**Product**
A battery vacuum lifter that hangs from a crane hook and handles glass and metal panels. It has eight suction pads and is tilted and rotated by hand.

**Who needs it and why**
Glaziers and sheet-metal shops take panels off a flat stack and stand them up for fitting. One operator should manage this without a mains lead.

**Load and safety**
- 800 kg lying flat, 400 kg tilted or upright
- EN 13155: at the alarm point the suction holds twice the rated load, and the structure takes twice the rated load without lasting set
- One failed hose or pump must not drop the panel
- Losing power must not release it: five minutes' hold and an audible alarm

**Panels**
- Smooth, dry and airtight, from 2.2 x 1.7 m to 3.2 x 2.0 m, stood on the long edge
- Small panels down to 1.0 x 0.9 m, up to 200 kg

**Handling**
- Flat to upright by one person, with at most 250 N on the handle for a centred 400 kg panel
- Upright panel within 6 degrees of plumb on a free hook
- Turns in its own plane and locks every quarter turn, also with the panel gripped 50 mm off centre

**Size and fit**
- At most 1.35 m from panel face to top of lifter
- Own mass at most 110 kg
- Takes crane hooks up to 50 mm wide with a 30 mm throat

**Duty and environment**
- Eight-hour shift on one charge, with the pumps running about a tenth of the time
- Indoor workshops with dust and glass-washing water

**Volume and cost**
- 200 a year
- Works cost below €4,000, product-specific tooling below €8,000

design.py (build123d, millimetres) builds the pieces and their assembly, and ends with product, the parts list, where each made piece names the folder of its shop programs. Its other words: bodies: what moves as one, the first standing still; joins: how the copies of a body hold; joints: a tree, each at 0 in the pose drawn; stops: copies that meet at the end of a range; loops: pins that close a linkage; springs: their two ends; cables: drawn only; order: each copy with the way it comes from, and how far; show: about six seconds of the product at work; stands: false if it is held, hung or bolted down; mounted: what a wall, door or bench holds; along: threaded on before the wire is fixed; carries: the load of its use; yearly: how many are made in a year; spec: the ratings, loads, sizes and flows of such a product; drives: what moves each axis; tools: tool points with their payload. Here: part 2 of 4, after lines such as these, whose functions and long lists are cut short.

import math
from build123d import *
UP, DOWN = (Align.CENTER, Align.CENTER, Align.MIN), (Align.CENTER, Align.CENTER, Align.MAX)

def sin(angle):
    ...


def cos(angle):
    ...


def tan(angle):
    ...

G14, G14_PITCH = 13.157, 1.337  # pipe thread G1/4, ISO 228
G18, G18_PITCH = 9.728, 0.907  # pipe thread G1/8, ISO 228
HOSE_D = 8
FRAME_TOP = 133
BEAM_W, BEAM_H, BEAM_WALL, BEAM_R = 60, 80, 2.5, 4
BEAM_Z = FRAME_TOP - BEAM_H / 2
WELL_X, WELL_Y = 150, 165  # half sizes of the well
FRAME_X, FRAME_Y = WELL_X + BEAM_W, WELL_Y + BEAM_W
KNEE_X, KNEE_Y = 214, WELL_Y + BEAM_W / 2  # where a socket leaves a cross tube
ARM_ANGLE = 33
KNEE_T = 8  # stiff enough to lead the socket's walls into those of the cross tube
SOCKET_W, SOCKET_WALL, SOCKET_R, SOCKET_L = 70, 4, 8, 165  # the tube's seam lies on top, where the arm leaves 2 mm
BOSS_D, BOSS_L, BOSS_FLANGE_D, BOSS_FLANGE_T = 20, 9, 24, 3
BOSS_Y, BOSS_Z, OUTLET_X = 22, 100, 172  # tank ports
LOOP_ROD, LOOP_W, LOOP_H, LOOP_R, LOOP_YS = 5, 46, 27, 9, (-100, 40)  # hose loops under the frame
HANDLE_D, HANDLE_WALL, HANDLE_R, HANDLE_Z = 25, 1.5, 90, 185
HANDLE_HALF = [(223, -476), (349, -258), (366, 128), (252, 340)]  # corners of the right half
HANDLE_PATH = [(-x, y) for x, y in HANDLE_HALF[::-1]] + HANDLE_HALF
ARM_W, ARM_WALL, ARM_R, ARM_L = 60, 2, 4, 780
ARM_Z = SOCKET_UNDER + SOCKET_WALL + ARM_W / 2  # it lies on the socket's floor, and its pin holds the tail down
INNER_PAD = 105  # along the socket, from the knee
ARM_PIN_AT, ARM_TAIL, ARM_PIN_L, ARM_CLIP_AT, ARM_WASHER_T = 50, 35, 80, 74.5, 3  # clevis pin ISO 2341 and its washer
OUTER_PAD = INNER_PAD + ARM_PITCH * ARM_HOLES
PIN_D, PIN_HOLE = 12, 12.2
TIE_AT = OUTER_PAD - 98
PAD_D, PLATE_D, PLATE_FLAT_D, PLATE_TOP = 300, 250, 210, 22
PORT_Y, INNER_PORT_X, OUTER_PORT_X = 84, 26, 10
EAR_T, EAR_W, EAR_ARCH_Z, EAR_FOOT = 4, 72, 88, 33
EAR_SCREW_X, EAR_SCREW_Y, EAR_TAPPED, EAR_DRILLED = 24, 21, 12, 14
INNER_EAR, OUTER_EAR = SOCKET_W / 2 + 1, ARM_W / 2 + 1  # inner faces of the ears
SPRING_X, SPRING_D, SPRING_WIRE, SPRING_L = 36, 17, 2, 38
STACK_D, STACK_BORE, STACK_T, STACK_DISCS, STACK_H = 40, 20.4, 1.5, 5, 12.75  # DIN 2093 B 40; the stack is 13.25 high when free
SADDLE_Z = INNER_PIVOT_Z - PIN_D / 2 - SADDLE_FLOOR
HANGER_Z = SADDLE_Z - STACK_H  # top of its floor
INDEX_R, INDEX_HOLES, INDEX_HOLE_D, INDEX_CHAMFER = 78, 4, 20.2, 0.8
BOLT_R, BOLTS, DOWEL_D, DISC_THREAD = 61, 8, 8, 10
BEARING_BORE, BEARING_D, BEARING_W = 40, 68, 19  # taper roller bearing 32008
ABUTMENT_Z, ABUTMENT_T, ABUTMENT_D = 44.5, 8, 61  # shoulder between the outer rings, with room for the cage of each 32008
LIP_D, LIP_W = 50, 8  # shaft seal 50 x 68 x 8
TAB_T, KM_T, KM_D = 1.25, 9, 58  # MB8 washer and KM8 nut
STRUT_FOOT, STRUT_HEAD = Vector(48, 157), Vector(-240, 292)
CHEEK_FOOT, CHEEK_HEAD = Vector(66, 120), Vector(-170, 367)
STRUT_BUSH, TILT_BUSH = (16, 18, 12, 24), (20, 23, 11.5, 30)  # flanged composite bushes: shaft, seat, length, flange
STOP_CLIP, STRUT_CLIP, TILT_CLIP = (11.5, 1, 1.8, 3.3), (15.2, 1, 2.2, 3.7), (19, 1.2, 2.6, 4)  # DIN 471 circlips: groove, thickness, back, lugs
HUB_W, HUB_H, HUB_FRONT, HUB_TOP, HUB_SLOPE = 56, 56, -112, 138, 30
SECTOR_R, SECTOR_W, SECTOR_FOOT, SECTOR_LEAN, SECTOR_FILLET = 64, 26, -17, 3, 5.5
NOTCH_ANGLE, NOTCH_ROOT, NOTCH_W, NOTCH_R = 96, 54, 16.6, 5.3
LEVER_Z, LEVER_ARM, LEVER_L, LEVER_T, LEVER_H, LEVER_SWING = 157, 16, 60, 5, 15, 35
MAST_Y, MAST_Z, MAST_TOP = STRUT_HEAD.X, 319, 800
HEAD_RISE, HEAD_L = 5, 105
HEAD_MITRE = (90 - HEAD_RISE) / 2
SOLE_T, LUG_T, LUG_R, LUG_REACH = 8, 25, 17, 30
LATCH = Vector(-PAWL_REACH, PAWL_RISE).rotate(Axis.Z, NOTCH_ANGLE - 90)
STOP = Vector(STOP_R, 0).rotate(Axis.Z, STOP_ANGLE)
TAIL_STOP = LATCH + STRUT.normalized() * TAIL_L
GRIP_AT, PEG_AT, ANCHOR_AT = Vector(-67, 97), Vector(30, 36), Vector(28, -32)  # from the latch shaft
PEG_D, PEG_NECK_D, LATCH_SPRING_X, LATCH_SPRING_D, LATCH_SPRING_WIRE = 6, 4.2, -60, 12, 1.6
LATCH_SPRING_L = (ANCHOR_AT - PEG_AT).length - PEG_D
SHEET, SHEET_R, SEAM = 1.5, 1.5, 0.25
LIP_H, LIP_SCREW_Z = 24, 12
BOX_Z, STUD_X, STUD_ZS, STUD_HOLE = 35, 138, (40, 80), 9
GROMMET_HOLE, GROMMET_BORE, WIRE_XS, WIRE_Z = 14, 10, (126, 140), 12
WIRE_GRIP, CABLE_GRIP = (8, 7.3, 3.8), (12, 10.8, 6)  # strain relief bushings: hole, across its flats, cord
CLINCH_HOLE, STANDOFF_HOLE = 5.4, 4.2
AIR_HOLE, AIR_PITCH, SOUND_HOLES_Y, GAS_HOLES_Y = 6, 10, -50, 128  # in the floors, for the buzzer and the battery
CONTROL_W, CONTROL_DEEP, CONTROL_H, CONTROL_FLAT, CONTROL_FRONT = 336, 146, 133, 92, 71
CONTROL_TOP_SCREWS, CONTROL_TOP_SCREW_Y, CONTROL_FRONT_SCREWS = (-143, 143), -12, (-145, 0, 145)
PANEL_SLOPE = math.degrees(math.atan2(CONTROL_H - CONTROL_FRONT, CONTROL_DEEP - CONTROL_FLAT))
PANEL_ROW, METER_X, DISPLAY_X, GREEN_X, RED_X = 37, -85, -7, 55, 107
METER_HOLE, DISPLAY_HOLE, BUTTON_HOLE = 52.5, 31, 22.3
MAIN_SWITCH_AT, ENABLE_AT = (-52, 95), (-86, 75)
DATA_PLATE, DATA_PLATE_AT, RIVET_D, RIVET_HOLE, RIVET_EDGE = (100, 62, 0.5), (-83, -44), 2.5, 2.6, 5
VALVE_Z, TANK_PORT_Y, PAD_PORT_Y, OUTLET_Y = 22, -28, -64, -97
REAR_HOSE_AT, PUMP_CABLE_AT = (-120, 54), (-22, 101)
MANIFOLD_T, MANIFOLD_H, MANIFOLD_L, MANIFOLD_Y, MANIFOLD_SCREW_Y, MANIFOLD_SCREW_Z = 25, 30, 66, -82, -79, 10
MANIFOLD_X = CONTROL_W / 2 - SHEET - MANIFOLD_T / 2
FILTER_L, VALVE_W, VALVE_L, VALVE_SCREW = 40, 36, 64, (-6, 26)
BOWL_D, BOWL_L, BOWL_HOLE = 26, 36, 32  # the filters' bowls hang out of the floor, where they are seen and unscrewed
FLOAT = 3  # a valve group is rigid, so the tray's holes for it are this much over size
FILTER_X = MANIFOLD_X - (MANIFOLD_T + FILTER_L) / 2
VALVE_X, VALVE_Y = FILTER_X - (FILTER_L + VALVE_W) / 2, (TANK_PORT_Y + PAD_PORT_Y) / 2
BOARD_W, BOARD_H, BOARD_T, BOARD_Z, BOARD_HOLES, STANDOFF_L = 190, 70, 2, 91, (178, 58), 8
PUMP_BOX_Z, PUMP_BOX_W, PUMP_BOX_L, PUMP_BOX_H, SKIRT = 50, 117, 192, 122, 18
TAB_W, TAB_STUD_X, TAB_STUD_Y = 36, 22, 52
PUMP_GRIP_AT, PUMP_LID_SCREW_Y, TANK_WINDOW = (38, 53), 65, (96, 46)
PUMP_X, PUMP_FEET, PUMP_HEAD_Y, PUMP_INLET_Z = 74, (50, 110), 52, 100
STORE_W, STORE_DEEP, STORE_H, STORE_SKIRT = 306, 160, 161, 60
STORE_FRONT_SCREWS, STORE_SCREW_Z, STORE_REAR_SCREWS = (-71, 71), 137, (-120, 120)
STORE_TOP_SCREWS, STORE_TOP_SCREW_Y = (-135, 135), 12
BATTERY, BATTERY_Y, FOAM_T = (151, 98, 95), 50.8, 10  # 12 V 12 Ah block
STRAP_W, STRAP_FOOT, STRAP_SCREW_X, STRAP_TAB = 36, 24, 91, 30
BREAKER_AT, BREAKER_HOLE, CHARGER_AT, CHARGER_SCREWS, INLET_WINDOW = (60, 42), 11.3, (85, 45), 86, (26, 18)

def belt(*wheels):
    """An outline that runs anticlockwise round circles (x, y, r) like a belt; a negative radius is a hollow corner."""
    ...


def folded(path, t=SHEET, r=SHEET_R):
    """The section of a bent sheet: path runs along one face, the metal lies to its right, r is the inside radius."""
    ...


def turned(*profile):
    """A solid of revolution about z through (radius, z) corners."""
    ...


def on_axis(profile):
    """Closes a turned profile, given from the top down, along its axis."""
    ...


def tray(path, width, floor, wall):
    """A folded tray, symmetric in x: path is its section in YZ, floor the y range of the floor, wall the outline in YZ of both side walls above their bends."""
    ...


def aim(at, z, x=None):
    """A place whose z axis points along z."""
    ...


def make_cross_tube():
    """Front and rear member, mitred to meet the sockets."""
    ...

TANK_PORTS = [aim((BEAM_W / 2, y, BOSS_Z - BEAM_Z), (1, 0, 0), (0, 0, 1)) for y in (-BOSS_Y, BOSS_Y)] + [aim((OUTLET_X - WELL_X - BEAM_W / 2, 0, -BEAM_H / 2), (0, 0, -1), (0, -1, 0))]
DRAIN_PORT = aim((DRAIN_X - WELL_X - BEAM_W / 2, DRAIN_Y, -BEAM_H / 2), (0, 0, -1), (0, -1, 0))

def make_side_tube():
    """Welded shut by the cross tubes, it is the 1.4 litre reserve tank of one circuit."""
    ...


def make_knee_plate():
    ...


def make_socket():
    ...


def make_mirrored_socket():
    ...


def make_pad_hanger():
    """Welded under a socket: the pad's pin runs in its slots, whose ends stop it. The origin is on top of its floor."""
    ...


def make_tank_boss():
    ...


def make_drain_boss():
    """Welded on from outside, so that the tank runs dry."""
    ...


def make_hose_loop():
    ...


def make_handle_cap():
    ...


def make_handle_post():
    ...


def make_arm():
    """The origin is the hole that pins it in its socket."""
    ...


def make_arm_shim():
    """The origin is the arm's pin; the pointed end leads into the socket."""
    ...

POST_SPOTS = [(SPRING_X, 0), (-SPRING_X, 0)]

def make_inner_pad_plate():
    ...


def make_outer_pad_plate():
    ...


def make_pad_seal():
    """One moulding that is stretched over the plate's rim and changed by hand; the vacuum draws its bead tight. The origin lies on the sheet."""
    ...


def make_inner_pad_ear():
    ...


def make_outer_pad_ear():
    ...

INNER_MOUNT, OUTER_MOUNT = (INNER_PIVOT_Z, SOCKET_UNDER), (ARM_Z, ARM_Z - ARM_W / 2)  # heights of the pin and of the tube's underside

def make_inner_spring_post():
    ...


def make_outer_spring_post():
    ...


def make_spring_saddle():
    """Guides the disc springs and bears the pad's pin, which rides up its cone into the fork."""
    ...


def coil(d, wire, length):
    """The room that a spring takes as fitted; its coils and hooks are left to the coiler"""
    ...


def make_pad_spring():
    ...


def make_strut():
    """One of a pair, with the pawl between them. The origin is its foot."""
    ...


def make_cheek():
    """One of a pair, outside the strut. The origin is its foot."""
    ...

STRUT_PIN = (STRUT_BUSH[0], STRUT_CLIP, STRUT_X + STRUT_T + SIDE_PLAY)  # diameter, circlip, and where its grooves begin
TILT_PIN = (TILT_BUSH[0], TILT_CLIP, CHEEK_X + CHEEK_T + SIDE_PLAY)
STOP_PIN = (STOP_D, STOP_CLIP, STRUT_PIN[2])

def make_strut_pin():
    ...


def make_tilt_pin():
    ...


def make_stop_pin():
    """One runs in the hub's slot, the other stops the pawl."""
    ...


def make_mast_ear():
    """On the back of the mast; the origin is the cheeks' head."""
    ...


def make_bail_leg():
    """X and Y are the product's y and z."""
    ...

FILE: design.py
def make_latch_spring():
    return coil(LATCH_SPRING_D, LATCH_SPRING_WIRE, LATCH_SPRING_L)


# ---------------------------------------------------------------- boxes

FOOT = SHEET + SHEET_R + 1  # top of the corner reliefs
PANEL = Location(Plane((0, -CONTROL_FLAT - PANEL_ROW * cos(PANEL_SLOPE), CONTROL_H - PANEL_ROW * sin(PANEL_SLOPE)), (1, 0, 0), (0, -sin(PANEL_SLOPE), cos(PANEL_SLOPE))))
CIRCUITS = [Pos(0, 0, VALVE_Z) * Rot(0, turn, 0) for turn in (0, 180)]  # right and left valve group
STUD_SPOTS = [(x * STUD_X, z) for x in (1, -1) for z in STUD_ZS]
BOARD_SPOTS = [(x * BOARD_HOLES[0] / 2, y * BOARD_HOLES[1] / 2) for x in (1, -1) for y in (1, -1)]
VALVE_SCREWS = [(side * (VALVE_X + VALVE_SCREW[0]), VALVE_Y + y * VALVE_SCREW[1]) for side in (1, -1) for y in (1, -1)]


def wall_places(width, side, spots):
    """Places on the outside of a side wall, at (y, z) spots."""
    return [aim((side * width / 2, y, z), (side, 0, 0), (0, side, 0)) for y, z in spots]


CONTROL_GROMMETS = [p for side in (1, -1) for p in wall_places(CONTROL_W, side, [(TANK_PORT_Y, VALVE_Z), REAR_HOSE_AT])]
CONTROL_GRIPS = [p for side in (1, -1) for p in wall_places(CONTROL_W, side, [PUMP_CABLE_AT])]
MANIFOLD_SCREWS = [p for side in (1, -1) for p in wall_places(CONTROL_W, side, [(MANIFOLD_SCREW_Y, VALVE_Z + z * MANIFOLD_SCREW_Z) for z in (1, -1)])]
CONTROL_SCREWS = [aim((x, CONTROL_TOP_SCREW_Y, CONTROL_H), (0, 0, 1)) for x in CONTROL_TOP_SCREWS] + [aim((x, -CONTROL_DEEP, LIP_SCREW_Z), (0, -1, 0)) for x in CONTROL_FRONT_SCREWS]
RIVET_SPOTS = [(x * (DATA_PLATE[0] / 2 - RIVET_EDGE), y * (DATA_PLATE[1] / 2 - RIVET_EDGE)) for x in (1, -1) for y in (1, -1)]
SIDE_SWITCHES = wall_places(CONTROL_W, 1, [MAIN_SWITCH_AT, ENABLE_AT])


def frame_wall(spots, way):
    return [aim((x, 0, z), (0, way, 0), (1, 0, 0)) for x, z in spots]


def grip_hole(hole, flats, _):
    """The cut-out for a strain relief bushing."""
    with BuildPart() as cut:
        Cylinder(hole / 2, 4 * SHEET)
        Box(hole, flats, 4 * SHEET, mode=Mode.INTERSECT)
    return cut.part


def behind(places, depth=SHEET):
    return [place * Pos(0, 0, -depth) for place in places]


def make_control_tray():
    top, front, crease = CONTROL_H - SHEET, SHEET - CONTROL_DEEP, SHEET * tan(PANEL_SLOPE / 2)
    wall = [(front + SEAM, FOOT), (-SEAM, FOOT), (-SEAM, top - SEAM), (crease - CONTROL_FLAT + SEAM, top - SEAM), (front + SEAM, CONTROL_FRONT - crease)]
    with BuildPart() as box:
        add(tray([(-LIP_H, top), (0, top), (0, 0), (front, 0), (front, LIP_H)], CONTROL_W, (front, 0), wall))
        for places, d in (
            (CONTROL_GROMMETS, GROMMET_HOLE), ([Pos(x * FILTER_X, PAD_PORT_Y) for x in (1, -1)], BOWL_HOLE), (SIDE_SWITCHES, BUTTON_HOLE), (behind(CONTROL_SCREWS), CLINCH_HOLE),
            ([p for side in (1, -1) for p in wall_places(CONTROL_W, side, [(OUTLET_Y, VALVE_Z)])], 21), ([Pos(x, y, 0) for x, y in VALVE_SCREWS], 4 + FLOAT),
            (frame_wall(STUD_SPOTS, 1), STUD_HOLE), (frame_wall([(x, BOARD_Z + y) for x, y in BOARD_SPOTS], 1), STANDOFF_HOLE),
            ([Pos(*DATA_PLATE_AT, top) * Pos(x, y) for x, y in RIVET_SPOTS], 3 * RIVET_D),
        ):
            with Locations(*places):
                Cylinder(d / 2, 4 * SHEET, mode=Mode.SUBTRACT)
        for places, size in ((CONTROL_GRIPS, CABLE_GRIP), (frame_wall([(x, WIRE_Z) for x in WIRE_XS], 1), WIRE_GRIP)):
            with Locations(*places):
                add(grip_hole(*size), mode=Mode.SUBTRACT)
        with BuildSketch(*[Plane(place) for place in MANIFOLD_SCREWS]):
            SlotOverall(5 + FLOAT, 5.5, rotation=90)
        extrude(amount=2 * SHEET, both=True, mode=Mode.SUBTRACT)
        with Locations((0, SOUND_HOLES_Y)), GridLocations(AIR_PITCH, AIR_PITCH, 5, 7):
            Cylinder(AIR_HOLE / 2, 4 * SHEET, mode=Mode.SUBTRACT)
    return box.part


def make_control_cover():
    with BuildPart() as cover:
        extrude(Plane.YZ * folded([(-CONTROL_DEEP, 0), (-CONTROL_DEEP, CONTROL_FRONT), (-CONTROL_FLAT, CONTROL_H), (0, CONTROL_H)]), CONTROL_W / 2, both=True)
        for x, d in ((METER_X, METER_HOLE), (GREEN_X, BUTTON_HOLE), (RED_X, BUTTON_HOLE)):
            with Locations(PANEL * Pos(x, 0)):
                Cylinder(d / 2, 4 * SHEET, mode=Mode.SUBTRACT)
        with Locations(PANEL * Pos(DISPLAY_X, 0)):
            Box(DISPLAY_HOLE, DISPLAY_HOLE, 4 * SHEET, mode=Mode.SUBTRACT)
        with Locations(*CONTROL_SCREWS):
            Cylinder(4.5 / 2, 4 * SHEET, mode=Mode.SUBTRACT)
        with Locations((*DATA_PLATE_AT, CONTROL_H)), Locations(*RIVET_SPOTS):
            Cylinder(RIVET_HOLE / 2, 4 * SHEET, mode=Mode.SUBTRACT)
    return cover.part


def make_data_plate():
    """Printed with the ratings: 800 kg flat, 400 kg tilted or upright, 200 kg for standing up wet panels; with the outer pads shut off 200 kg, and 100 kg for standing up wet panels."""
    with BuildPart() as plate:
        with BuildSketch():
            RectangleRounded(*DATA_PLATE[:2], 3)
            with Locations(*RIVET_SPOTS):
                Circle(RIVET_HOLE / 2, mode=Mode.SUBTRACT)
        extrude(amount=DATA_PLATE[2])
    return plate.part


def make_manifold():
    """The filter screws into its inner face; one gallery feeds two pad hoses and the sensing tube."""
    inlet, outlet = PAD_PORT_Y - MANIFOLD_Y, OUTLET_Y - MANIFOLD_Y
    with BuildPart() as block:
        Box(MANIFOLD_T, MANIFOLD_L, MANIFOLD_H)
        with Locations(aim((-MANIFOLD_T / 2, outlet, 0), (-1, 0, 0))):
            Hole(G14 / 2)
        with Locations(aim((-MANIFOLD_T / 2, inlet, 0), (-1, 0, 0))):
            Cylinder(G14 / 2, 11, align=DOWN, mode=Mode.SUBTRACT)
            Cylinder(11.8 / 2, 17, align=DOWN, mode=Mode.SUBTRACT)
        with Locations(aim((0, -MANIFOLD_L / 2, 0), (0, -1, 0))):
            Cylinder(G18 / 2, 8, align=DOWN, mode=Mode.SUBTRACT)
            Cylinder(8.8 / 2, MANIFOLD_L / 2 + inlet, align=DOWN, mode=Mode.SUBTRACT)
        with Locations(*[aim((MANIFOLD_T / 2, MANIFOLD_SCREW_Y - MANIFOLD_Y, z * MANIFOLD_SCREW_Z), (1, 0, 0)) for z in (1, -1)]):
            Cylinder(5 / 2, 11, align=DOWN, mode=Mode.SUBTRACT)
            Cylinder(4.2 / 2, 14, align=DOWN, mode=Mode.SUBTRACT)
    return block.part


def make_relay_board():
    with BuildPart() as board:
        with BuildSketch():
            Rectangle(BOARD_W, BOARD_H)
            with Locations(*BOARD_SPOTS):
                Circle(3.2 / 2, mode=Mode.SUBTRACT)
        extrude(amount=BOARD_T)
    return board.part


# A pump box has y pointing away from the frame and x along it.
PUMP_TRAY_L = PUMP_BOX_L - 2 * (SHEET + SEAM)
TAB_Z = FRAME_TOP - PUMP_BOX_Z
PUMP_GRIPS = [p for side in (1, -1) for p in wall_places(PUMP_TRAY_L, side, [PUMP_GRIP_AT])]  # the front one takes the cable, the rear one is the pump's exhaust
PUMP_LID_SCREWS = [aim((x * PUMP_LID_SCREW_Y, PUMP_BOX_W, LIP_SCREW_Z), (0, 1, 0)) for x in (1, -1)]
PUMP_FOOT_SPOTS = [(x * PUMP_FEET[1] / 2, y * PUMP_FEET[0] / 2) for x in (1, -1) for y in (1, -1)]
PUMP_SCREWS = [aim((x, PUMP_X + y, 0), (0, 0, -1)) for x, y in PUMP_FOOT_SPOTS]
TAB_STUDS = [Pos(x * TAB_STUD_Y, -TAB_STUD_X, TAB_Z) for x in (1, -1)]


def make_pump_tray():
    """Hangs on the side tube by its tab; the tank's bosses come through the window."""
    out, top = PUMP_BOX_W - SHEET, PUMP_BOX_H - SHEET - SHEET_R
    wall = [(SHEET + SEAM, FOOT), (out - SEAM, FOOT), (out - SEAM, top), (SHEET + SEAM, top)]
    with BuildPart() as box:
        add(tray([(out, LIP_H), (out, 0), (0, 0), (0, TAB_Z), (-TAB_W, TAB_Z)], PUMP_TRAY_L, (0, out), wall))
        for places, d in ((behind(PUMP_LID_SCREWS), CLINCH_HOLE), (PUMP_SCREWS, 4.5), (TAB_STUDS, STUD_HOLE)):
            with Locations(*places):
                Cylinder(d / 2, 4 * SHEET, mode=Mode.SUBTRACT)
        with Locations(*PUMP_GRIPS):
            add(grip_hole(*CABLE_GRIP), mode=Mode.SUBTRACT)
        with BuildSketch(Plane.XZ):
            with Locations((0, BOSS_Z - PUMP_BOX_Z - 4)):
                RectangleRounded(*TANK_WINDOW, 8)
        extrude(amount=2 * SHEET, both=True, mode=Mode.SUBTRACT)
    return box.part


def make_pump_cover():
    """Drawn upside down, with its top on z = 0."""
    wall = [(SEAM, FOOT), (PUMP_BOX_W - SEAM, FOOT), (PUMP_BOX_W - SEAM, SKIRT), (SEAM, SKIRT)]
    with BuildPart() as cover:
        add(tray([(PUMP_BOX_W, PUMP_BOX_H), (PUMP_BOX_W, 0), (0, 0), (0, PUMP_BOX_H - TAB_Z - 2)], PUMP_BOX_L, (0, PUMP_BOX_W), wall))
        with Locations(*[Pos(0, 0, PUMP_BOX_H - 2 * LIP_SCREW_Z) * place for place in PUMP_LID_SCREWS]):
            Cylinder(4.5 / 2, 4 * SHEET, mode=Mode.SUBTRACT)
    return cover.part


STORE_SCREWS = [
    *[aim((x, -SHEET, STORE_SCREW_Z), (0, -1, 0)) for x in STORE_FRONT_SCREWS], *[aim((x, STORE_DEEP, LIP_SCREW_Z), (0, 1, 0)) for x in STORE_REAR_SCREWS],
    *[aim((x, STORE_TOP_SCREW_Y, STORE_H), (0, 0, 1)) for x in STORE_TOP_SCREWS]]
BREAKER, CHARGER = wall_places(STORE_W, 1, [BREAKER_AT])[0], wall_places(STORE_W, -1, [CHARGER_AT])[0]
CHARGER_FIXINGS = [CHARGER * Pos(x * CHARGER_SCREWS / 2, 0) for x in (1, -1)]
STRAP_SPOTS = [(x * STRAP_SCREW_X, BATTERY_Y) for x in (1, -1)]


def make_battery_tray():
    rear, top = STORE_DEEP - SHEET, STORE_H - SHEET - SEAM
    wall = [(SEAM, FOOT), (rear - SEAM, FOOT), (rear - SEAM, top - 1), (rear - SEAM - 1, top), (SEAM + 1, top), (SEAM, top - 1)]
    with BuildPart() as box:
        add(tray([(rear, LIP_H), (rear, 0), (0, 0), (0, top + SEAM), (LIP_H, top + SEAM)], STORE_W, (0, rear), wall))
        for places, d in (
            (behind(STORE_SCREWS), CLINCH_HOLE), ([Pos(x, y, 0) for x, y in STRAP_SPOTS], CLINCH_HOLE), ([BREAKER], BREAKER_HOLE), (CHARGER_FIXINGS, 4.5),
            (frame_wall(STUD_SPOTS, -1), STUD_HOLE),
        ):
            with Locations(*places):
                Cylinder(d / 2, 4 * SHEET, mode=Mode.SUBTRACT)
        with Locations(*frame_wall([(x, WIRE_Z) for x in WIRE_XS], -1)):
            add(grip_hole(*WIRE_GRIP), mode=Mode.SUBTRACT)
        with Locations((0, GAS_HOLES_Y)), GridLocations(AIR_PITCH, AIR_PITCH, 8, 2):
            Cylinder(AIR_HOLE / 2, 4 * SHEET, mode=Mode.SUBTRACT)
        with Locations(CHARGER):
            Box(*INLET_WINDOW, 4 * SHEET, mode=Mode.SUBTRACT)
    return box.part


def make_battery_cover():
    with BuildPart() as cover:
        extrude(Plane.YZ * folded([(-SHEET, STORE_H - STORE_SKIRT), (-SHEET, STORE_H), (STORE_DEEP, STORE_H), (STORE_DEEP, 0)]), STORE_W / 2, both=True)
        with Locations(*STORE_SCREWS):
            Cylinder(4.5 / 2, 4 * SHEET, mode=Mode.SUBTRACT)
    return cover.part


STRAP_H = BATTERY[2] + 0.67 * FOAM_T  # squeezes the foam by a third


def make_battery_strap():
    """Holds the battery down and sideways; its tail holds it against the front wall."""
    leg, tail = BATTERY[0] / 2 + 0.5, BATTERY[1] / 2 + 0.5
    with BuildPart() as strap:
        hat = folded([(leg + STRAP_FOOT, SHEET), (leg + SHEET, SHEET), (leg + SHEET, STRAP_H + SHEET), (-leg - SHEET, STRAP_H + SHEET), (-leg - SHEET, SHEET), (-leg - STRAP_FOOT, SHEET)][::-1])
        extrude(Plane.XZ * hat, STRAP_W / 2, both=True)
        extrude(Plane.YZ * folded([(0, STRAP_H + SHEET), (tail + SHEET, STRAP_H + SHEET), (tail + SHEET, STRAP_H - STRAP_TAB)]), STRAP_W / 2, both=True)
        with Locations((STRAP_SCREW_X, 0), (-STRAP_SCREW_X, 0)):
            Cylinder(4.5 / 2, 4 * SHEET, mode=Mode.SUBTRACT)
    return strap.part


def make_battery_pad():
    with BuildPart() as pad:
        Box(BATTERY[0] - 20, STRAP_W, FOAM_T, align=UP)
    return pad.part


# ---------------------------------------------------------------- bought parts

FITTING_THREAD_L, FITTING_HEX_H, FITTING_L, ELBOW_AXIS, ELBOW_REACH = 7, 5.5, 21, 15.5, 23.5
CHECK_AXIS, SENSE_AXIS, SENSE_REACH, SENSE_D = 25.5, 12, 18, 4
TAP_AXIS, TAP_STEM, TAP_REACH, TAP_SIDE, TAP_LEVER_L = 22, 50, 76, 13, 62  # angle ball valve
SHOULDER_THREAD_L, STUD_L, PLUG_L, CLINCH_T, VALVE_WASHER_T = 16, 10, 10, 2, 1.6
SPRING_PIN_WALLS = {5: 1, 6: 1.2, 8: 1.5}  # ISO 8752
BEZEL_D, BEZEL_H, LEGEND_T, BLOCK_DEPTH, BUTTON_TRAVEL = 29.5, 11, 2, 42, 4
METER_D, METER_DEPTH, DISPLAY_DEPTH = 52, 40, 30
PUMP_W, PUMP_MOTOR_D, PUMP_MOTOR_Z, PUMP_MOTOR_L, PUMP_HEAD_Z, PUMP_H = 60, 52, 45, 92, 85, 111
SWITCH_L, COIL_L, BREAKER_DEPTH, CHARGER_BODY, TERMINAL_AT, TERMINAL_H = 33, 34, 36, (100, 60, 38), (62, 36), 6
TIE_HOSE = (ARM_W / 2 + HOSE_D / 2, 20)  # where the hose lies on the arm's side, from the arm's axis


def hexagon(af, height):
    with BuildPart() as part:
        with BuildSketch():
            RegularPolygon(af / 2, 6, major_radius=False)
        extrude(amount=height)
    return part.part


def make_outer_ring():
    return turned((28.2, 0), (BEARING_D / 2 - 1, 0), (BEARING_D / 2, 1), (BEARING_D / 2, 14.5), (31.8, 14.5))


def make_inner_ring():
    """With its rollers and cage."""
    return turned((BEARING_BORE / 2, 0), (23, 0), (23, 2), (28.65, 2), (31.85, 15), (27, 16.5), (27, BEARING_W), (BEARING_BORE / 2 + 1, BEARING_W), (BEARING_BORE / 2, BEARING_W - 1))


def make_lip_seal():
    r, out = LIP_D / 2, BEARING_D / 2
    return turned((r, 2.2), (r + 1.8, 0.4), (r + 2.9, 1), (r + 2.4, 5.8), (out - 2.5, 5.8), (out - 2.5, 0), (out - 0.6, 0), (out, 0.8), (out, LIP_W), (r + 1.7, LIP_W))


def make_tab_washer():
    with BuildPart() as washer:
        with BuildSketch():
            Circle(25)
            with PolarLocations(28, 13):
                Rectangle(7, 5.5)
            Circle(KM_D / 2 - 0.5, mode=Mode.INTERSECT)
            Circle(BEARING_BORE / 2 + 0.1, mode=Mode.SUBTRACT)
            with Locations((BEARING_BORE / 2, 0)):
                Rectangle(5, 6)
        extrude(amount=TAB_T)
        with Locations((KM_D / 2 - 1.2, 0, 0)):  # the tab that is bent into a slot of the nut
            Box(TAB_T, 5.5, 4, align=DOWN)
    return washer.part


def make_slotted_nut():
    with BuildPart() as nut:
        add(turned((BEARING_BORE / 2, 0), (KM_D / 2, 0), (KM_D / 2, KM_T - 2), (25, KM_T), (BEARING_BORE / 2, KM_T)))
        with PolarLocations(KM_D / 2, 4):
            Box(5, 6, KM_T, align=UP, mode=Mode.SUBTRACT)
    return nut.part


def make_grease_cap():
    r = BEARING_D / 2
    return turned((0, -10), (r - 3, -10), (r, -7), (r, -1.5), (r + 2, -1.5), (r + 2, 0), (r, 0), (r, 5), (r - 1, 5), (r - 1, -6.6), (r - 3.4, -9), (0, -9))


def make_grease_nipple():
    with BuildPart() as nipple:
        add(hexagon(7, 3))
        add(on_axis([(2, 10.5), (3.25, 8.5), (2, 6.5), (2, 4), (3, 3), (3, -5.5)]))
    return nipple.part


def flanged_bush(bore, d, length, flange):
    wall = (d - bore) / 2
    return turned((bore / 2, wall - length), (d / 2, wall - length), (d / 2, 0), (flange / 2, 0), (flange / 2, wall), (bore / 2, wall))


def shaft_circlip(groove, thickness, back, lug):
    """As it sits in its groove, with the gap toward -y."""
    r = groove / 2
    with BuildPart() as ring:
        with BuildSketch():
            with Locations((0, 0.2 * back)):
                Circle(r + 0.8 * back)
            Rectangle(3 * lug, 2 * r, align=(Align.CENTER, Align.MAX))
            Circle(r + lug, mode=Mode.INTERSECT)
            Circle(r, mode=Mode.SUBTRACT)
            Rectangle(0.9 * lug, 2 * r, align=(Align.CENTER, Align.MAX), mode=Mode.SUBTRACT)
            with PolarLocations(r + lug / 2, 2, start_angle=-108, angular_range=72):  # for the pliers
                Circle(lug / 4, mode=Mode.SUBTRACT)
        extrude(amount=thickness)
    return ring.part


def make_arm_pin():
    with BuildPart() as pin:
        add(on_axis([(8.4, 4), (10, 2.4), (10, 0), (PIN_D / 2, 0), (PIN_D / 2, 3 - ARM_PIN_L), (PIN_D / 2 - 1.7, -ARM_PIN_L)]))
        with Locations((0, 0, -ARM_CLIP_AT)):
            Cylinder(3.2 / 2, 2 * PIN_D, rotation=(0, 90, 0), mode=Mode.SUBTRACT)
    return pin.part


def make_arm_clip():
    """Its straight leg lies along x in the pin's cross hole, and the other springs over the pin."""
    wire, length, loop, bend, y = 2.5, 45, 6, 5, 8
    grip = (PIN_D + wire) / 2 + 0.05
    x = math.sqrt((grip + bend) ** 2 - y**2)
    back = -x - math.sqrt((bend + loop) ** 2 - (y - loop) ** 2)
    f, g, tip = loop / (loop + bend), grip / (grip + bend), length + back - loop - wire / 2
    with BuildPart() as clip:
        with BuildLine() as centre:
            run = Line((tip, 0), (back, 0))
            for end in ((back - f * (x + back), loop + f * (y - loop)), (-g * x, g * y), (g * x, g * y), (x + 0.77 * bend, y - 0.64 * bend)):
                run = TangentArc(run @ 1, end, tangent=run % 1)
        with BuildSketch(Plane((tip, 0, 0), z_dir=(-1, 0, 0))):
            Circle(wire / 2)
        sweep(path=centre.line)
    return clip.part


def make_disc_springs():
    pitch, lap = STACK_H / STACK_DISCS, 0.3
    edges = [((STACK_D, STACK_BORE)[k % 2] / 2, k * pitch, (-1, 1)[k % 2]) for k in range(STACK_DISCS + 1)]  # radius, height, way into the stack
    with BuildPart() as stack:
        with BuildSketch(Plane.XZ):
            for (a, low, u), (b, high, v) in zip(edges, edges[1:]):
                Polygon(*[(a, low), (a + u * lap, low), (b, high - STACK_T), (b, high), (b + v * lap, high), (a, low + STACK_T)][::u], align=None)
        revolve(axis=Axis.Z)
    return stack.part


def make_drain_plug():
    with BuildPart() as plug:
        Cylinder(G14 / 2, PLUG_L, align=DOWN)
        chamfer(plug.edges().group_by(Axis.Z)[0], 0.9)
        with Locations((0, 0, -5)):
            add(hexagon(7, 5), mode=Mode.SUBTRACT)
    return plug.part


def make_plate_rivet():
    """As set, with a round head at each end."""
    grip, head_r, head_h = DATA_PLATE[2] + SHEET, 2.2, 1.5
    with BuildPart() as rivet:
        with BuildSketch(Plane.XZ):
            with BuildLine():
                TangentArc((0, head_h), (head_r, 0), tangent=(1, 0))
                Polyline((head_r, 0), (RIVET_D / 2, 0), (RIVET_D / 2, -grip), (head_r, -grip))
                TangentArc((0, -grip - head_h), (head_r, -grip), tangent=(1, 0))
                Line((0, -grip - head_h), (0, head_h))
            make_face()
        revolve(axis=Axis.Z)
    return rivet.part


def peg(length):
    """The origin is the neck that the spring hooks into."""
    r, neck = PEG_D / 2, PEG_NECK_D / 2
    return on_axis([(r - 0.5, 3), (r, 2.5), (r, 1.2), (neck, 0.9), (neck, -0.9), (r, -1.2), (r, 3.5 - length), (r - 0.5, 3 - length)])


def spring_pin(d, length):
    """As it sits in its hole, from z = 0 up, with the slot toward +x."""
    with BuildPart() as pin:
        Cylinder(d / 2, length, align=UP)
        chamfer(pin.edges().filter_by(GeomType.CIRCLE), 0.06 * d)
        Hole(d / 2 - SPRING_PIN_WALLS[d])
        Box(d, 0.12 * d, length, align=(Align.MIN, Align.CENTER, Align.MIN), mode=Mode.SUBTRACT)
    return pin.part


def make_grip_screw():
    with BuildPart() as part:
        add(on_axis([(8.96, 0), (4, -4.96), (4, -19.2), (3.2, -20)]))
        with Locations((0, 0, -3)):
            add(hexagon(5, 3), mode=Mode.SUBTRACT)
    return part.part


def shoulder_screw(length):
    with BuildPart() as screw:
        add(on_axis([(8.2, 9), (9, 8.2), (9, 0), (PIN_D / 2 - 0.02, 0), (PIN_D / 2 - 0.02, -length), (5, -length), (5, 0.9 - length - SHOULDER_THREAD_L), (4.1, -length - SHOULDER_THREAD_L)]))
        with Locations((0, 0, 4)):
            add(hexagon(6, 5), mode=Mode.SUBTRACT)
    return screw.part


def make_weld_stud():
    return on_axis([(2.4, STUD_L), (3, STUD_L - 0.6), (3, 1), (3.75, 1), (3.75, 0)])


def make_flange_nut():
    with BuildPart() as nut:
        add(hexagon(10, 6))
        add(on_axis([(4.9, 2), (7.1, 1.1), (7.1, 0)]))
        Hole(6 / 2)
    return nut.part


def nut(d, af, hex_h, top, blind=None):
    """Locknut, or dome nut with a thread of blind depth."""
    with BuildPart() as part:
        add(hexagon(af, hex_h))
        Cylinder(af * 0.47, top, align=UP)
        fillet(part.edges().group_by(Axis.Z)[-1], af * (0.46 if blind else 0.08))
        Cylinder(d / 2, blind or top, align=UP, mode=Mode.SUBTRACT)
    return part.part


def screw(d, length, head_d, head_h, dome=0.1):
    """Socket screw; dome is the share of the head's height that is rounded."""
    with BuildPart() as part:
        Cylinder(head_d / 2, head_h, align=UP)
        fillet(part.edges().group_by(Axis.Z)[-1], dome * head_h)
        Cylinder(d / 2, length, align=DOWN)
        chamfer(part.edges().group_by(Axis.Z)[0], 0.1 * d)
        with Locations((0, 0, 0.45 * head_h)):
            add(hexagon(0.7 * d, head_h), mode=Mode.SUBTRACT)
    return part.part


def sleeve(bore, d, length):
    return turned((bore / 2, 0), (d / 2, 0), (d / 2, length), (bore / 2, length))


def make_clinch_nut():
    return turned((2, -0.9), (CLINCH_HOLE / 2, -0.9), (CLINCH_HOLE / 2, 0), (3.95, 0), (3.95, CLINCH_T), (2, CLINCH_T))


def cord_grip(hole, flats, cord):
    """Two hinged halves that are closed on the cord and snap into the wall from outside."""
    r, head, tail, neck = hole / 2, 0.4 * (hole + 4), 0.6 * (hole + 4), 0.2 * hole + 0.1
    with BuildPart() as grip:
        add(on_axis([(r - 0.1, 0), (r - 0.1, -neck), (r + 0.5, -neck), (r - 0.9, -tail)]))
        Box(2 * hole, flats - 0.2, 4 * hole, mode=Mode.INTERSECT)
        with BuildSketch():
            Circle(r + 1.5)
            Rectangle(2 * hole, flats + 2.4, mode=Mode.INTERSECT)
        extrude(amount=head)
        fillet(grip.edges().group_by(Axis.Z)[-1], 0.8)
        Hole(cord / 2)
        Box(2 * hole, 0.3, tail, align=DOWN, mode=Mode.SUBTRACT)
    return grip.part


def make_grommet():
    """Pushed in from outside; its cone snaps behind the sheet."""
    r, barb, flange, bore = GROMMET_HOLE / 2, GROMMET_HOLE / 2 + 0.8, GROMMET_HOLE / 2 + 1.5, GROMMET_BORE
    with BuildPart() as ring:
        add(turned((bore / 2, -SHEET - 2), (r - 0.4, -SHEET - 2), (barb, -SHEET - 0.4), (barb, -SHEET), (r, -SHEET), (r, 0), (flange, 0), (flange, 2), (bore / 2, 2)))
        fillet(ring.edges().filter_by(GeomType.CIRCLE).group_by(Axis.Z)[-1], 0.9)
    return ring.part


def make_hose_tie():
    """Drawn round the arm and the hose."""
    c = ARM_W / 2 - ARM_R
    wheels = [(c, -c, ARM_R), (*TIE_HOSE, HOSE_D / 2), (c, c, ARM_R), (-c, c, ARM_R), (-c, -c, ARM_R)]
    with BuildPart() as tie:
        extrude(Plane.YZ * belt(*[(y, z, r + 1.3) for y, z, r in wheels]), 2.4, both=True)
        with Locations((0, -ARM_W / 2 - 2.8, 10)):
            Box(7.9, 5.6, 8)
        extrude(Plane.YZ * belt(*wheels), 5, both=True, mode=Mode.SUBTRACT)
    return tie.part


def make_straight_fitting():
    with BuildPart() as fitting:
        add(hexagon(16, FITTING_HEX_H))
        add(on_axis([(6, FITTING_L), (6, FITTING_L - 2.5), (6.9, FITTING_L - 2.5), (6.9, 0), (G14 / 2, 0), (G14 / 2, -FITTING_THREAD_L)]))
        with Locations((0, 0, FITTING_L)):
            CounterBoreHole(3, HOSE_D / 2 + 0.1, 16)
    return fitting.part


def elbow(thread, af, axis, reach, tube):
    """The tube goes in from +x."""
    body = af - 1
    with BuildPart() as fitting:
        Cylinder(body / 2, axis + body / 2, align=UP)
        fillet(fitting.edges().group_by(Axis.Z)[-1], 2)
        add(hexagon(af, FITTING_HEX_H))
        Cylinder(thread / 2, FITTING_THREAD_L, align=DOWN)
        with Locations(aim((0, 0, axis), (1, 0, 0))):
            Cylinder(body / 2 - 0.5, reach - 2.5, align=UP)
            Cylinder(tube / 2 + 2, reach, align=UP)
            Cylinder(tube * 0.35, reach, align=UP, mode=Mode.SUBTRACT)
        with Locations(aim((reach - 2 * tube, 0, axis), (1, 0, 0))):
            Cylinder(tube / 2 + 0.1, reach, align=UP, mode=Mode.SUBTRACT)
        with Locations((0, 0, axis + tube * 0.4)):
            Cylinder(tube * 0.4, 2 * axis, align=DOWN, mode=Mode.SUBTRACT)
    return fitting.part


def make_ball_valve():
    with BuildPart() as valve:
        add(elbow(G14, 17, TAP_AXIS, TAP_REACH, HOSE_D))
        with BuildSketch(Plane.YZ.offset(TAP_STEM)):
            with Locations((0, TAP_AXIS)):
                RegularPolygon(10, 6, major_radius=False, rotation=30)
                Circle(HOSE_D / 2 + 1, mode=Mode.SUBTRACT)
        extrude(amount=15, both=True)
        with Locations(aim((TAP_STEM, 8, TAP_AXIS), (0, 1, 0))):
            Cylinder(5, TAP_SIDE - 8, align=UP)
        with Locations(aim((TAP_STEM, TAP_SIDE, TAP_AXIS), (0, 1, 0))):
            Cylinder(3.05, 6, align=DOWN, mode=Mode.SUBTRACT)
            with Locations((0, 0, -6)):  # keeps the stem's collar in
                Cylinder(4.3, 1.7, align=UP, mode=Mode.SUBTRACT)
    return valve.part


def make_ball_valve_lever():
    with BuildPart() as lever:
        with BuildSketch(Plane.XZ.offset(-TAP_SIDE - 0.1)):
            add(belt((TAP_STEM, TAP_AXIS, 8), (TAP_STEM + TAP_LEVER_L - 7, TAP_AXIS, 7)))
        extrude(amount=-6)
        fillet(lever.edges().group_by(Axis.Y)[-1], 1.5)
        with Locations(aim((TAP_STEM, TAP_SIDE + 0.1, TAP_AXIS), (0, 1, 0))):
            Cylinder(3, 6, align=DOWN)
            with Locations((0, 0, -6)):
                Cylinder(4.2, 1.5, align=UP)
    return lever.part


def make_pump():
    """Motor along x, crankcase and diaphragm head at its +x end, on four rubber feet."""
    crank_x = PUMP_HEAD_Y - PUMP_W / 2
    with BuildPart() as pump:
        with Locations(*PUMP_FOOT_SPOTS):
            Cylinder(8, 10, align=UP)
            Cylinder(4 / 2, 9, align=UP, mode=Mode.SUBTRACT)
        with Locations((0, 0, 10)):
            Box(PUMP_FEET[1] + 18, PUMP_FEET[0] + 18, 3, align=UP)
        with BuildSketch(Plane.XY.offset(13)):
            with Locations((PUMP_HEAD_Y, 0)):
                RectangleRounded(PUMP_W - 4, PUMP_W - 4, 10)
        extrude(amount=PUMP_HEAD_Z - 13)
        with BuildSketch(Plane.XY.offset(PUMP_HEAD_Z)):
            with Locations((PUMP_HEAD_Y, 0)):
                RectangleRounded(PUMP_W, PUMP_W, 6)
        extrude(amount=PUMP_H - PUMP_HEAD_Z)
        with Locations(aim((crank_x + 2, 0, PUMP_MOTOR_Z), (-1, 0, 0))):
            Cylinder(PUMP_MOTOR_D / 2, PUMP_MOTOR_L, align=UP)
            Cylinder(10, PUMP_MOTOR_L + 4, align=UP)
        with Locations(aim((PUMP_HEAD_Y + PUMP_W / 2, 0, PUMP_INLET_Z - SHEET), (1, 0, 0))):  # exhaust silencer
            Cylinder(6, 7, align=UP)
        with Locations(aim((PUMP_HEAD_Y, -PUMP_W / 2, PUMP_INLET_Z - SHEET), (0, -1, 0))):
            Cylinder(G14 / 2, 10, align=DOWN, mode=Mode.SUBTRACT)
    return pump.part


def make_vacuum_switch():
    with BuildPart() as switch:
        add(hexagon(22, 8))
        add(on_axis([(12, SWITCH_L), (13.5, SWITCH_L - 1.5), (13.5, 8), (G14 / 2, 8), (G14 / 2, -FITTING_THREAD_L)]))
    return switch.part


VALVE_H, VALVE_PORT = 2 * (VALVE_Z - SHEET), (TANK_PORT_Y - PAD_PORT_Y) / 2


def make_solenoid_valve():
    """Tank and pad ports on +x, both coils on -x, the vent on -y."""
    with BuildPart() as valve:
        Box(VALVE_W, VALVE_L, VALVE_H)
        with BuildSketch(Plane.YZ.offset(-VALVE_W / 2)):
            RectangleRounded(VALVE_L - 6, 28, 4)
        extrude(amount=-COIL_L)
        with Locations(aim((0, -VALVE_L / 2, 0), (0, -1, 0))):
            Cylinder(5, 8, align=UP)
        with Locations(*[aim((VALVE_W / 2, y, 0), (1, 0, 0)) for y in (VALVE_PORT, -VALVE_PORT)]):
            Cylinder(G14 / 2, 10, align=DOWN, mode=Mode.SUBTRACT)
        with Locations(*[(VALVE_SCREW[0], y * VALVE_SCREW[1]) for y in (1, -1)]):
            Hole(4.5 / 2)
    return valve.part


def make_filter():
    with BuildPart() as body:
        Box(FILTER_L, 28, 28)
        Cylinder(BOWL_D / 2, BOWL_L, align=DOWN)
        fillet(body.edges().group_by(Axis.Z)[0], 6)
        Cylinder(G14 / 2, FILTER_L + 2 * FITTING_THREAD_L, rotation=(0, 90, 0))
        Cylinder(3, 2 * FILTER_L, rotation=(0, 90, 0), mode=Mode.SUBTRACT)
    return body.part


# Panel parts have their origin on the outside of the panel, or of their legend plate.
def make_button_head():
    with BuildPart() as head:
        add(on_axis([(BEZEL_D / 2 - 1.5, BEZEL_H), (BEZEL_D / 2, BEZEL_H - 1.5), (BEZEL_D / 2, 0), (11, 0), (11, -15)]))
        with Locations((0, 0, BEZEL_H)):
            Cylinder(11.35, 5 + BUTTON_TRAVEL, align=DOWN, mode=Mode.SUBTRACT)
    return head.part


def make_button_cap():
    return on_axis([(10.25, BEZEL_H), (11.25, BEZEL_H - 1), (11.25, BEZEL_H - 5)])


def make_selector_knob():
    with BuildPart() as knob:
        add(on_axis([(11.25, BEZEL_H), (11.25, BEZEL_H - 5 - BUTTON_TRAVEL + 0.1)]))
        with BuildSketch(Plane.XY.offset(BEZEL_H)):
            SlotOverall(22, 7, rotation=90)
        extrude(amount=13, taper=3)
    return knob.part


def make_contact_block():
    """With the ring nut that holds the head; the origin is on the inside of the panel."""
    with BuildPart() as block:
        Cylinder(14, 16, align=DOWN)
        with Locations((0, 0, -16)):
            Box(30, 32, BLOCK_DEPTH - 16, align=DOWN)
        Cylinder(11, 15, align=DOWN, mode=Mode.SUBTRACT)
    return block.part


def make_legend_label():
    with BuildPart() as label:
        with Locations((0, -25, LEGEND_T)):
            Box(26, 14, 0.5, align=DOWN)
    return label.part


def make_legend_plate():
    with BuildPart() as plate:
        with BuildSketch():
            with Locations((0, -10)):
                RectangleRounded(30, 50, 3)
            Circle(BUTTON_HOLE / 2, mode=Mode.SUBTRACT)
        extrude(amount=LEGEND_T)
        add(make_legend_label(), mode=Mode.SUBTRACT)
    return plate.part


def make_battery_meter():
    with BuildPart() as meter:
        add(on_axis([(27, 7), (29, 5), (29, 0), (METER_D / 2, 0), (METER_D / 2, -METER_DEPTH)]))
        with Locations((0, 0, 7)):
            Cylinder(23, 1.5, align=DOWN, mode=Mode.SUBTRACT)
        with Locations((0, 0, 5.5)):  # the window of the bar of lamps
            Box(30, 8, 0.5, align=DOWN, mode=Mode.SUBTRACT)
    return meter.part


def make_display():
    with BuildPart() as display:
        Box(35, 35, 6, align=UP)
        chamfer(display.edges().group_by(Axis.Z)[-1], 1)
        Box(DISPLAY_HOLE - 0.4, DISPLAY_HOLE - 0.4, DISPLAY_DEPTH, align=DOWN)
        with Locations((0, 5, 6)):
            Box(26, 16, 0.6, align=DOWN, mode=Mode.SUBTRACT)
        with Locations((0, -10, 6)), GridLocations(9, 0, 3, 1):
            Box(6, 4, 1, align=UP)
    return display.part

def make_display_clamp():
    with BuildPart() as clamp:
        Box(38, 38, 14, align=DOWN)
        Box(DISPLAY_HOLE - 0.4, DISPLAY_HOLE - 0.4, 14, align=DOWN, mode=Mode.SUBTRACT)
    return clamp.part


def make_battery():
    with BuildPart() as battery:
        Box(*BATTERY, align=UP)
        fillet(battery.edges(), 2)
        with Locations(*[(TERMINAL_AT[0], y * TERMINAL_AT[1], BATTERY[2]) for y in (1, -1)]):
            Box(8, 6.35, TERMINAL_H, align=UP)
    return battery.part


def make_breaker():
    with BuildPart() as breaker:
        add(on_axis([(3, 15), (3, 9), (5.5, 9), (5.5, -SHEET)]))
        with Locations((0, 0, -SHEET)):
            Box(29, 15, BREAKER_DEPTH, align=DOWN)
    return breaker.part


def make_breaker_nut():
    with BuildPart() as part:
        add(hexagon(14, 3))
        Hole(5.5)
    return part.part


def make_charger():
    with BuildPart() as charger:
        with Locations((0, 0, -SHEET)):
            Box(*CHARGER_BODY, align=DOWN)
        Box(INLET_WINDOW[0] - 1, INLET_WINDOW[1] - 1, SHEET, align=DOWN)
        with BuildSketch():  # IEC 60320 C8 inlet
            SlotOverall(18.5, 10)
        extrude(amount=-15, mode=Mode.SUBTRACT)
        with Locations(*[(x * CHARGER_SCREWS / 2, 0, 0) for x in (1, -1)]):
            Cylinder(4 / 2, 10, align=DOWN, mode=Mode.SUBTRACT)
    return charger.part


# ---------------------------------------------------------------- places

FLIP, HALF_TURN = Rot(180, 0, 0), Rot(0, 0, 180)
SIDES = [Location(), HALF_TURN]  # right and left, or rear and front

# Corners: rear right, rear left, front left, front right; x runs out along the arm
SIGNS = [(1, 1), (-1, 1), (-1, -1), (1, -1)]
CORNERS = [aim((x * KNEE_X, y * KNEE_Y, 0), (0, 0, 1), (x * cos(ARM_ANGLE), y * sin(ARM_ANGLE), 0)) for x, y in SIGNS]
KNEES = [aim((x * KNEE_X, y * KNEE_Y, BEAM_Z), (x * cos(ARM_ANGLE / 2), y * sin(ARM_ANGLE / 2), 0), (-y * sin(ARM_ANGLE / 2), x * cos(ARM_ANGLE / 2), 0)) * Pos(0, 0, -KNEE_T / 2) for x, y in SIGNS]
SOCKETS = [corner * Pos(0, 0, ARM_Z) for corner in CORNERS]
HANGERS, SADDLES = ([corner * Pos(INNER_PAD, 0, z) for corner in CORNERS] for z in (HANGER_Z, SADDLE_Z))
SHIMS = [corner * aim((ARM_PIN_AT, y * ARM_W / 2, ARM_Z), (0, y, 0), (1, 0, 0)) for corner in CORNERS for y in (1, -1)]
ARM_PINS = [corner * aim((ARM_PIN_AT, -x * y * SOCKET_W / 2, ARM_Z), (0, -x * y, 0), (0, 0, x * y)) for corner, (x, y) in zip(CORNERS, SIGNS)]  # heads toward the pump boxes
ARM_CLIPS = [pin * Pos(0, 0, -ARM_CLIP_AT) * Rot(0, 90 + 90 * x * y, 0) for pin, (x, y) in zip(ARM_PINS, SIGNS)]
SIDE_TUBES = [side * Pos(WELL_X + BEAM_W / 2, 0, BEAM_Z) for side in SIDES]
BOSSES = [tube * port for tube in SIDE_TUBES for port in TANK_PORTS]
DRAINS = [tube * DRAIN_PORT for tube in SIDE_TUBES]
HOSE_LOOPS = [aim((x * (WELL_X + BEAM_W / 2), y, FRAME_TOP - BEAM_H), (0, -1, 0), (1, 0, 0)) for x in (1, -1) for y in LOOP_YS]


def post_place(x, y):
    """Where the handle crosses a socket."""
    a, b = [Vector(x * u, v) for u, v in (HANDLE_HALF[2:] if y > 0 else HANDLE_HALF[:2])]
    knee, way = Vector(x * KNEE_X, y * KNEE_Y), Vector(x * cos(ARM_ANGLE), y * sin(ARM_ANGLE))
    return aim(knee + way * ((a - knee).cross(b - a).Z / way.cross(b - a).Z) + Vector(0, 0, FRAME_TOP), (0, 0, 1), b - a)


HANDLE_ENDS = [aim((*HANDLE_PATH[end], HANDLE_Z), Vector(HANDLE_PATH[end]) - Vector(HANDLE_PATH[before])) for end, before in ((0, 1), (-1, -2))]

# Pads 1 to 4 are the inner ones, 5 to 8 the outer ones; their ports lie on +y
PORT_SIDES = [HALF_TURN, Location(), Location(), Location()]
PADS = [corner * Pos(s, 0, 0) * side for s in (INNER_PAD, OUTER_PAD) for corner, side in zip(CORNERS, PORT_SIDES)]
PAD_EARS, PAD_MOUNTS = [INNER_EAR] * 4 + [OUTER_EAR] * 4, [INNER_MOUNT] * 4 + [OUTER_MOUNT] * 4
EARS = [pad * side * Pos(0, ear, PLATE_TOP) for pad, ear in zip(PADS, PAD_EARS) for side in SIDES]
EAR_SCREWS = [ear * Pos(x * EAR_SCREW_X, EAR_SCREW_Y, EAR_T) for ear in EARS for x in (1, -1)]
POSTS = [pad * Pos(x, y, PLATE_TOP) for pad in PADS for x, y in POST_SPOTS]
PAD_SPRINGS = [pad * Pos(x, y, under - SPRING_L) for pad, (_, under) in zip(PADS, PAD_MOUNTS) for x, y in POST_SPOTS]
PIN_HEADS, PIN_NUTS = ([pad * aim((0, y * (ear + EAR_T), pivot), (0, y, 0), (1, 0, 0)) for pad, ear, (pivot, _) in zip(PADS, PAD_EARS, PAD_MOUNTS)] for y in (-1, 1))
PORT_YS = [-PORT_Y, PORT_Y, PORT_Y, PORT_Y]
TAPS, FEEDS = ([corner * Pos(INNER_PAD + x, y, PLATE_TOP) for corner, y in zip(CORNERS, PORT_YS)] for x in (INNER_PORT_X, -INNER_PORT_X))
OUTER_FEEDS = [pad * Pos(OUTER_PORT_X, PORT_Y, PLATE_TOP) for pad in PADS[4:]]
TIES = [corner * Pos(TIE_AT, 0, ARM_Z) * side for corner, side in zip(CORNERS, PORT_SIDES)]

# Rotation
BEARINGS = [Pos(0, 0, ABUTMENT_Z + ABUTMENT_T), Pos(0, 0, ABUTMENT_Z) * FLIP]
TAB_WASHER_Z = ABUTMENT_Z - BEARING_W - TAB_T
INDEX_CAP = Pos(0, -INDEX_R, HUB_TOP)
FULCRUM, FULCRUM_L, CROSS_PIN_L = aim((-LEVER_ARM, -INDEX_R, LEVER_Z), (0, -1, 0), (1, 0, 0)), 24, 12

# Tilt: z runs along the pins, to the right
ACROSS, ENDS = aim((0, 0, 0), (1, 0, 0), (0, 1, 0)), [Location(), FLIP]
STRUT_PINS, TILT_PINS = [ACROSS * Pos(p) for p in (STRUT_FOOT, STRUT_HEAD)], [ACROSS * Pos(p) for p in (CHEEK_FOOT, CHEEK_HEAD)]
STRUT_BUSHES = [pin * end * Pos(0, 0, width / 2) for pin, width in zip(STRUT_PINS, (SECTOR_W, LUG_T)) for end in ENDS]
TILT_BUSHES = [pin * end * Pos(0, 0, HUB_W / 2) for pin in TILT_PINS for end in ENDS]
TILT_AXIS = STRUT_PINS[0]
STOP_PINS = [TILT_AXIS * Pos(spot) for spot in (STOP, TAIL_STOP)]
STOP_CLIPS, STRUT_CLIPS, TILT_CLIPS = (
    [pin * end * Pos(0, 0, sizes[2]) for pin in pins for end in ENDS] for pins, sizes in ((STOP_PINS, STOP_PIN), (STRUT_PINS, STRUT_PIN), (TILT_PINS, TILT_PIN)))
LATCH_AXIS = TILT_AXIS * Pos(LATCH)
PAWL = LATCH_AXIS * Rot(0, 0, NOTCH_ANGLE - 90)
PEGS = [LATCH_AXIS * Pos(spot) * Pos(0, 0, LATCH_SPRING_X) * FLIP for spot in (ANCHOR_AT, PEG_AT)]
LATCH_SPRING = aim(PEGS[0].position, PEGS[1].position - PEGS[0].position) * Pos(0, 0, PEG_D / 2)
PAWL_PIN_L, DOWEL_L = 35, 20
MAST = aim((0, MAST_Y, MAST_Z), (-1, 0, 0), (0, 0, 1))
MITRE = aim((0, MAST_Y, MAST_TOP), (0, sin(HEAD_MITRE), cos(HEAD_MITRE)), (0, cos(HEAD_MITRE), -sin(HEAD_MITRE)))
HEAD = aim((0, MAST_Y + HEAD_L * cos(HEAD_RISE), MAST_TOP + HEAD_L * sin(HEAD_RISE)), (1, 0, 0), (0, -cos(HEAD_RISE), -sin(HEAD_RISE)))

# Boxes
CONTROL, STORE = Pos(0, -FRAME_Y, BOX_Z), Pos(0, FRAME_Y, BOX_Z)
PUMP_BOXES = [side * Pos(FRAME_X, 0, PUMP_BOX_Z) * Rot(0, 0, -90) for side in SIDES]
STUDS = [CONTROL * p for p in frame_wall(STUD_SPOTS, -1)] + [STORE * p for p in frame_wall(STUD_SPOTS, 1)] + [box * p for box in PUMP_BOXES for p in TAB_STUDS]
COVER_SCREWS = [CONTROL * p for p in CONTROL_SCREWS] + [STORE * p for p in STORE_SCREWS] + [box * p for box in PUMP_BOXES for p in PUMP_LID_SCREWS]
CLINCHES = [p * FLIP for p in behind(COVER_SCREWS, 2 * SHEET)] + [STORE * Pos(x, y) * FLIP for x, y in STRAP_SPOTS]
VALVE_WASHERS = [CONTROL * Pos(x, y) * FLIP for x, y in VALVE_SCREWS]
RIVETS = [CONTROL * Pos(*DATA_PLATE_AT, CONTROL_H) * Pos(x, y, DATA_PLATE[2]) for x, y in RIVET_SPOTS]
GROMMETS = [CONTROL * p for p in CONTROL_GROMMETS]
CABLE_GRIPS = [CONTROL * p for p in CONTROL_GRIPS] + [box * p for box, p in zip(PUMP_BOXES, PUMP_GRIPS)]
WIRE_GRIPS = [box * p for box, way in ((CONTROL, 1), (STORE, -1)) for p in frame_wall([(x, WIRE_Z) for x in WIRE_XS], way)]
BOARD = CONTROL * aim((0, -STANDOFF_L, BOARD_Z), (0, -1, 0), (1, 0, 0))
GROUPS = [CONTROL * circuit for circuit in CIRCUITS]
MANIFOLDS = [group * Pos(MANIFOLD_X, MANIFOLD_Y) for group in GROUPS]
VALVES = [group * Pos(VALVE_X, VALVE_Y) for group in GROUPS]
VALVE_FITTINGS = [valve * aim((VALVE_W / 2, VALVE_PORT, 0), (1, 0, 0), (0, 0, 1)) for valve in VALVES]
REAR_OUTLETS = [block * aim((-MANIFOLD_T / 2, OUTLET_Y - MANIFOLD_Y, 0), (-1, 0, 0), (0, 0, 1)) for block in MANIFOLDS]
FRONT_OUTLETS = [CONTROL * aim((x * (CONTROL_W / 2 - SHEET), OUTLET_Y, VALVE_Z), (x, 0, 0), (0, 0, 1)) for x in (1, -1)]
SENSE_ELBOWS = [block * aim((0, -MANIFOLD_L / 2, 0), (0, -1, 0), (-1, 0, 0)) for block in MANIFOLDS]
TANK_OUTLETS = [aim((x * OUTLET_X, 0, FRAME_TOP - BEAM_H - BOSS_FLANGE_T), (0, 0, -1), (0, -1, 0)) for x in (1, -1)]
CHECKS, TANK_SWITCHES = ([box * aim((x * BOSS_Y, BOSS_FLANGE_T, BOSS_Z - PUMP_BOX_Z), (0, 1, 0), (0, 0, 1)) for box in PUMP_BOXES] for x in (-1, 1))
PUMPS = [box * Pos(0, PUMP_X, SHEET) for box in PUMP_BOXES]
PUMP_INLETS = [box * aim((PUMP_HEAD_Y, PUMP_X - PUMP_W / 2, PUMP_INLET_Z), (0, -1, 0), (-1, 0, 0)) for box in PUMP_BOXES]
METER, DISPLAY = (CONTROL * PANEL * Pos(x, 0) for x in (METER_X, DISPLAY_X))
SWITCH_HOLES = [CONTROL * PANEL * Pos(x, 0) for x in (GREEN_X, RED_X)] + [CONTROL * p for p in SIDE_SWITCHES[::-1]]  # green, red, enable, main
SWITCH_HEADS = [hole * Pos(0, 0, LEGEND_T) for hole in SWITCH_HOLES[:2]] + SWITCH_HOLES[2:]
BATTERY_SEAT = STORE * Pos(0, BATTERY_Y, SHEET)


if __name__ == "__main__":
    cross_tube, side_tube, knee_plate, boss, hose_loop = make_cross_tube(), make_side_tube(), make_knee_plate(), make_tank_boss(), make_hose_loop()
    plain_socket, mirrored_socket, hanger, drain_boss, drain_plug = make_socket(), make_mirrored_socket(), make_pad_hanger(), make_drain_boss(), make_drain_plug()
    arm_pin, arm_clip, saddle, disc_springs, inner_ear, outer_ear = make_arm_pin(), make_arm_clip(), make_spring_saddle(), make_disc_springs(), make_inner_pad_ear(), make_outer_pad_ear()
    handle_cap, handle_post, arm, shim, weld_stud, flange_nut = make_handle_cap(), make_handle_post(), make_arm(), make_arm_shim(), make_weld_stud(), make_flange_nut()
    inner_plate, outer_plate, seal, pad_spring = make_inner_pad_plate(), make_outer_pad_plate(), make_pad_seal(), make_pad_spring()
    inner_post, outer_post, inner_pin, outer_pin = make_inner_spring_post(), make_outer_spring_post(), shoulder_screw(2 * (INNER_EAR + EAR_T)), shoulder_screw(2 * (OUTER_EAR + EAR_T))
    ear_screw, disc_screw, pin_nut, dome_nut = screw(8, 14, 13, 8), screw(8, 20, 13, 8), nut(10, 16, 8.4, 11.4), nut(10, 16, 8, 20, 12)
    cap_screw, manifold_screw, valve_screw = screw(5, 35, 8.5, 5), screw(5, 10, 9.5, 2.75, 0.85), screw(4, 50, 7, 4)
    arm_washer, valve_washer, valve_nut, rivet, label = sleeve(PIN_D + 0.1, 25, ARM_WASHER_T), sleeve(4.3, 12, VALVE_WASHER_T), nut(4, 7, 3.2, 5), make_plate_rivet(), make_legend_label()
    cover_screw, unit_screw, board_screw, disc_dowel = screw(4, 6, 7.6, 2.2, 0.85), screw(4, 8, 7.6, 2.2, 0.85), screw(3, 6, 5.6, 2.4, 0.5), spring_pin(DOWEL_D, DOWEL_L)
    fitting, hose_elbow, check_valve, sense_elbow = make_straight_fitting(), elbow(G14, 16, ELBOW_AXIS, ELBOW_REACH, HOSE_D), elbow(G14, 17, CHECK_AXIS, ELBOW_REACH, HOSE_D), elbow(G18, 12, SENSE_AXIS, SENSE_REACH, SENSE_D)
    ball_valve, valve_lever, tie, pump, tank_switch = make_ball_valve(), make_ball_valve_lever(), make_hose_tie(), make_pump(), make_vacuum_switch()
    outer_ring, inner_ring, strut, cheek, mast_ear, bail_leg = make_outer_ring(), make_inner_ring(), make_strut(), make_cheek(), make_mast_ear(), make_bail_leg()
    stop_pin, strut_pin, tilt_pin = make_stop_pin(), make_strut_pin(), make_tilt_pin()
    stop_clip, strut_clip, tilt_clip = shaft_circlip(*STOP_CLIP), shaft_circlip(*STRUT_CLIP), shaft_circlip(*TILT_CLIP)
    strut_bush, tilt_bush, latch_bush = flanged_bush(*STRUT_BUSH), flanged_bush(*TILT_BUSH), flanged_bush(*TILT_BUSH)
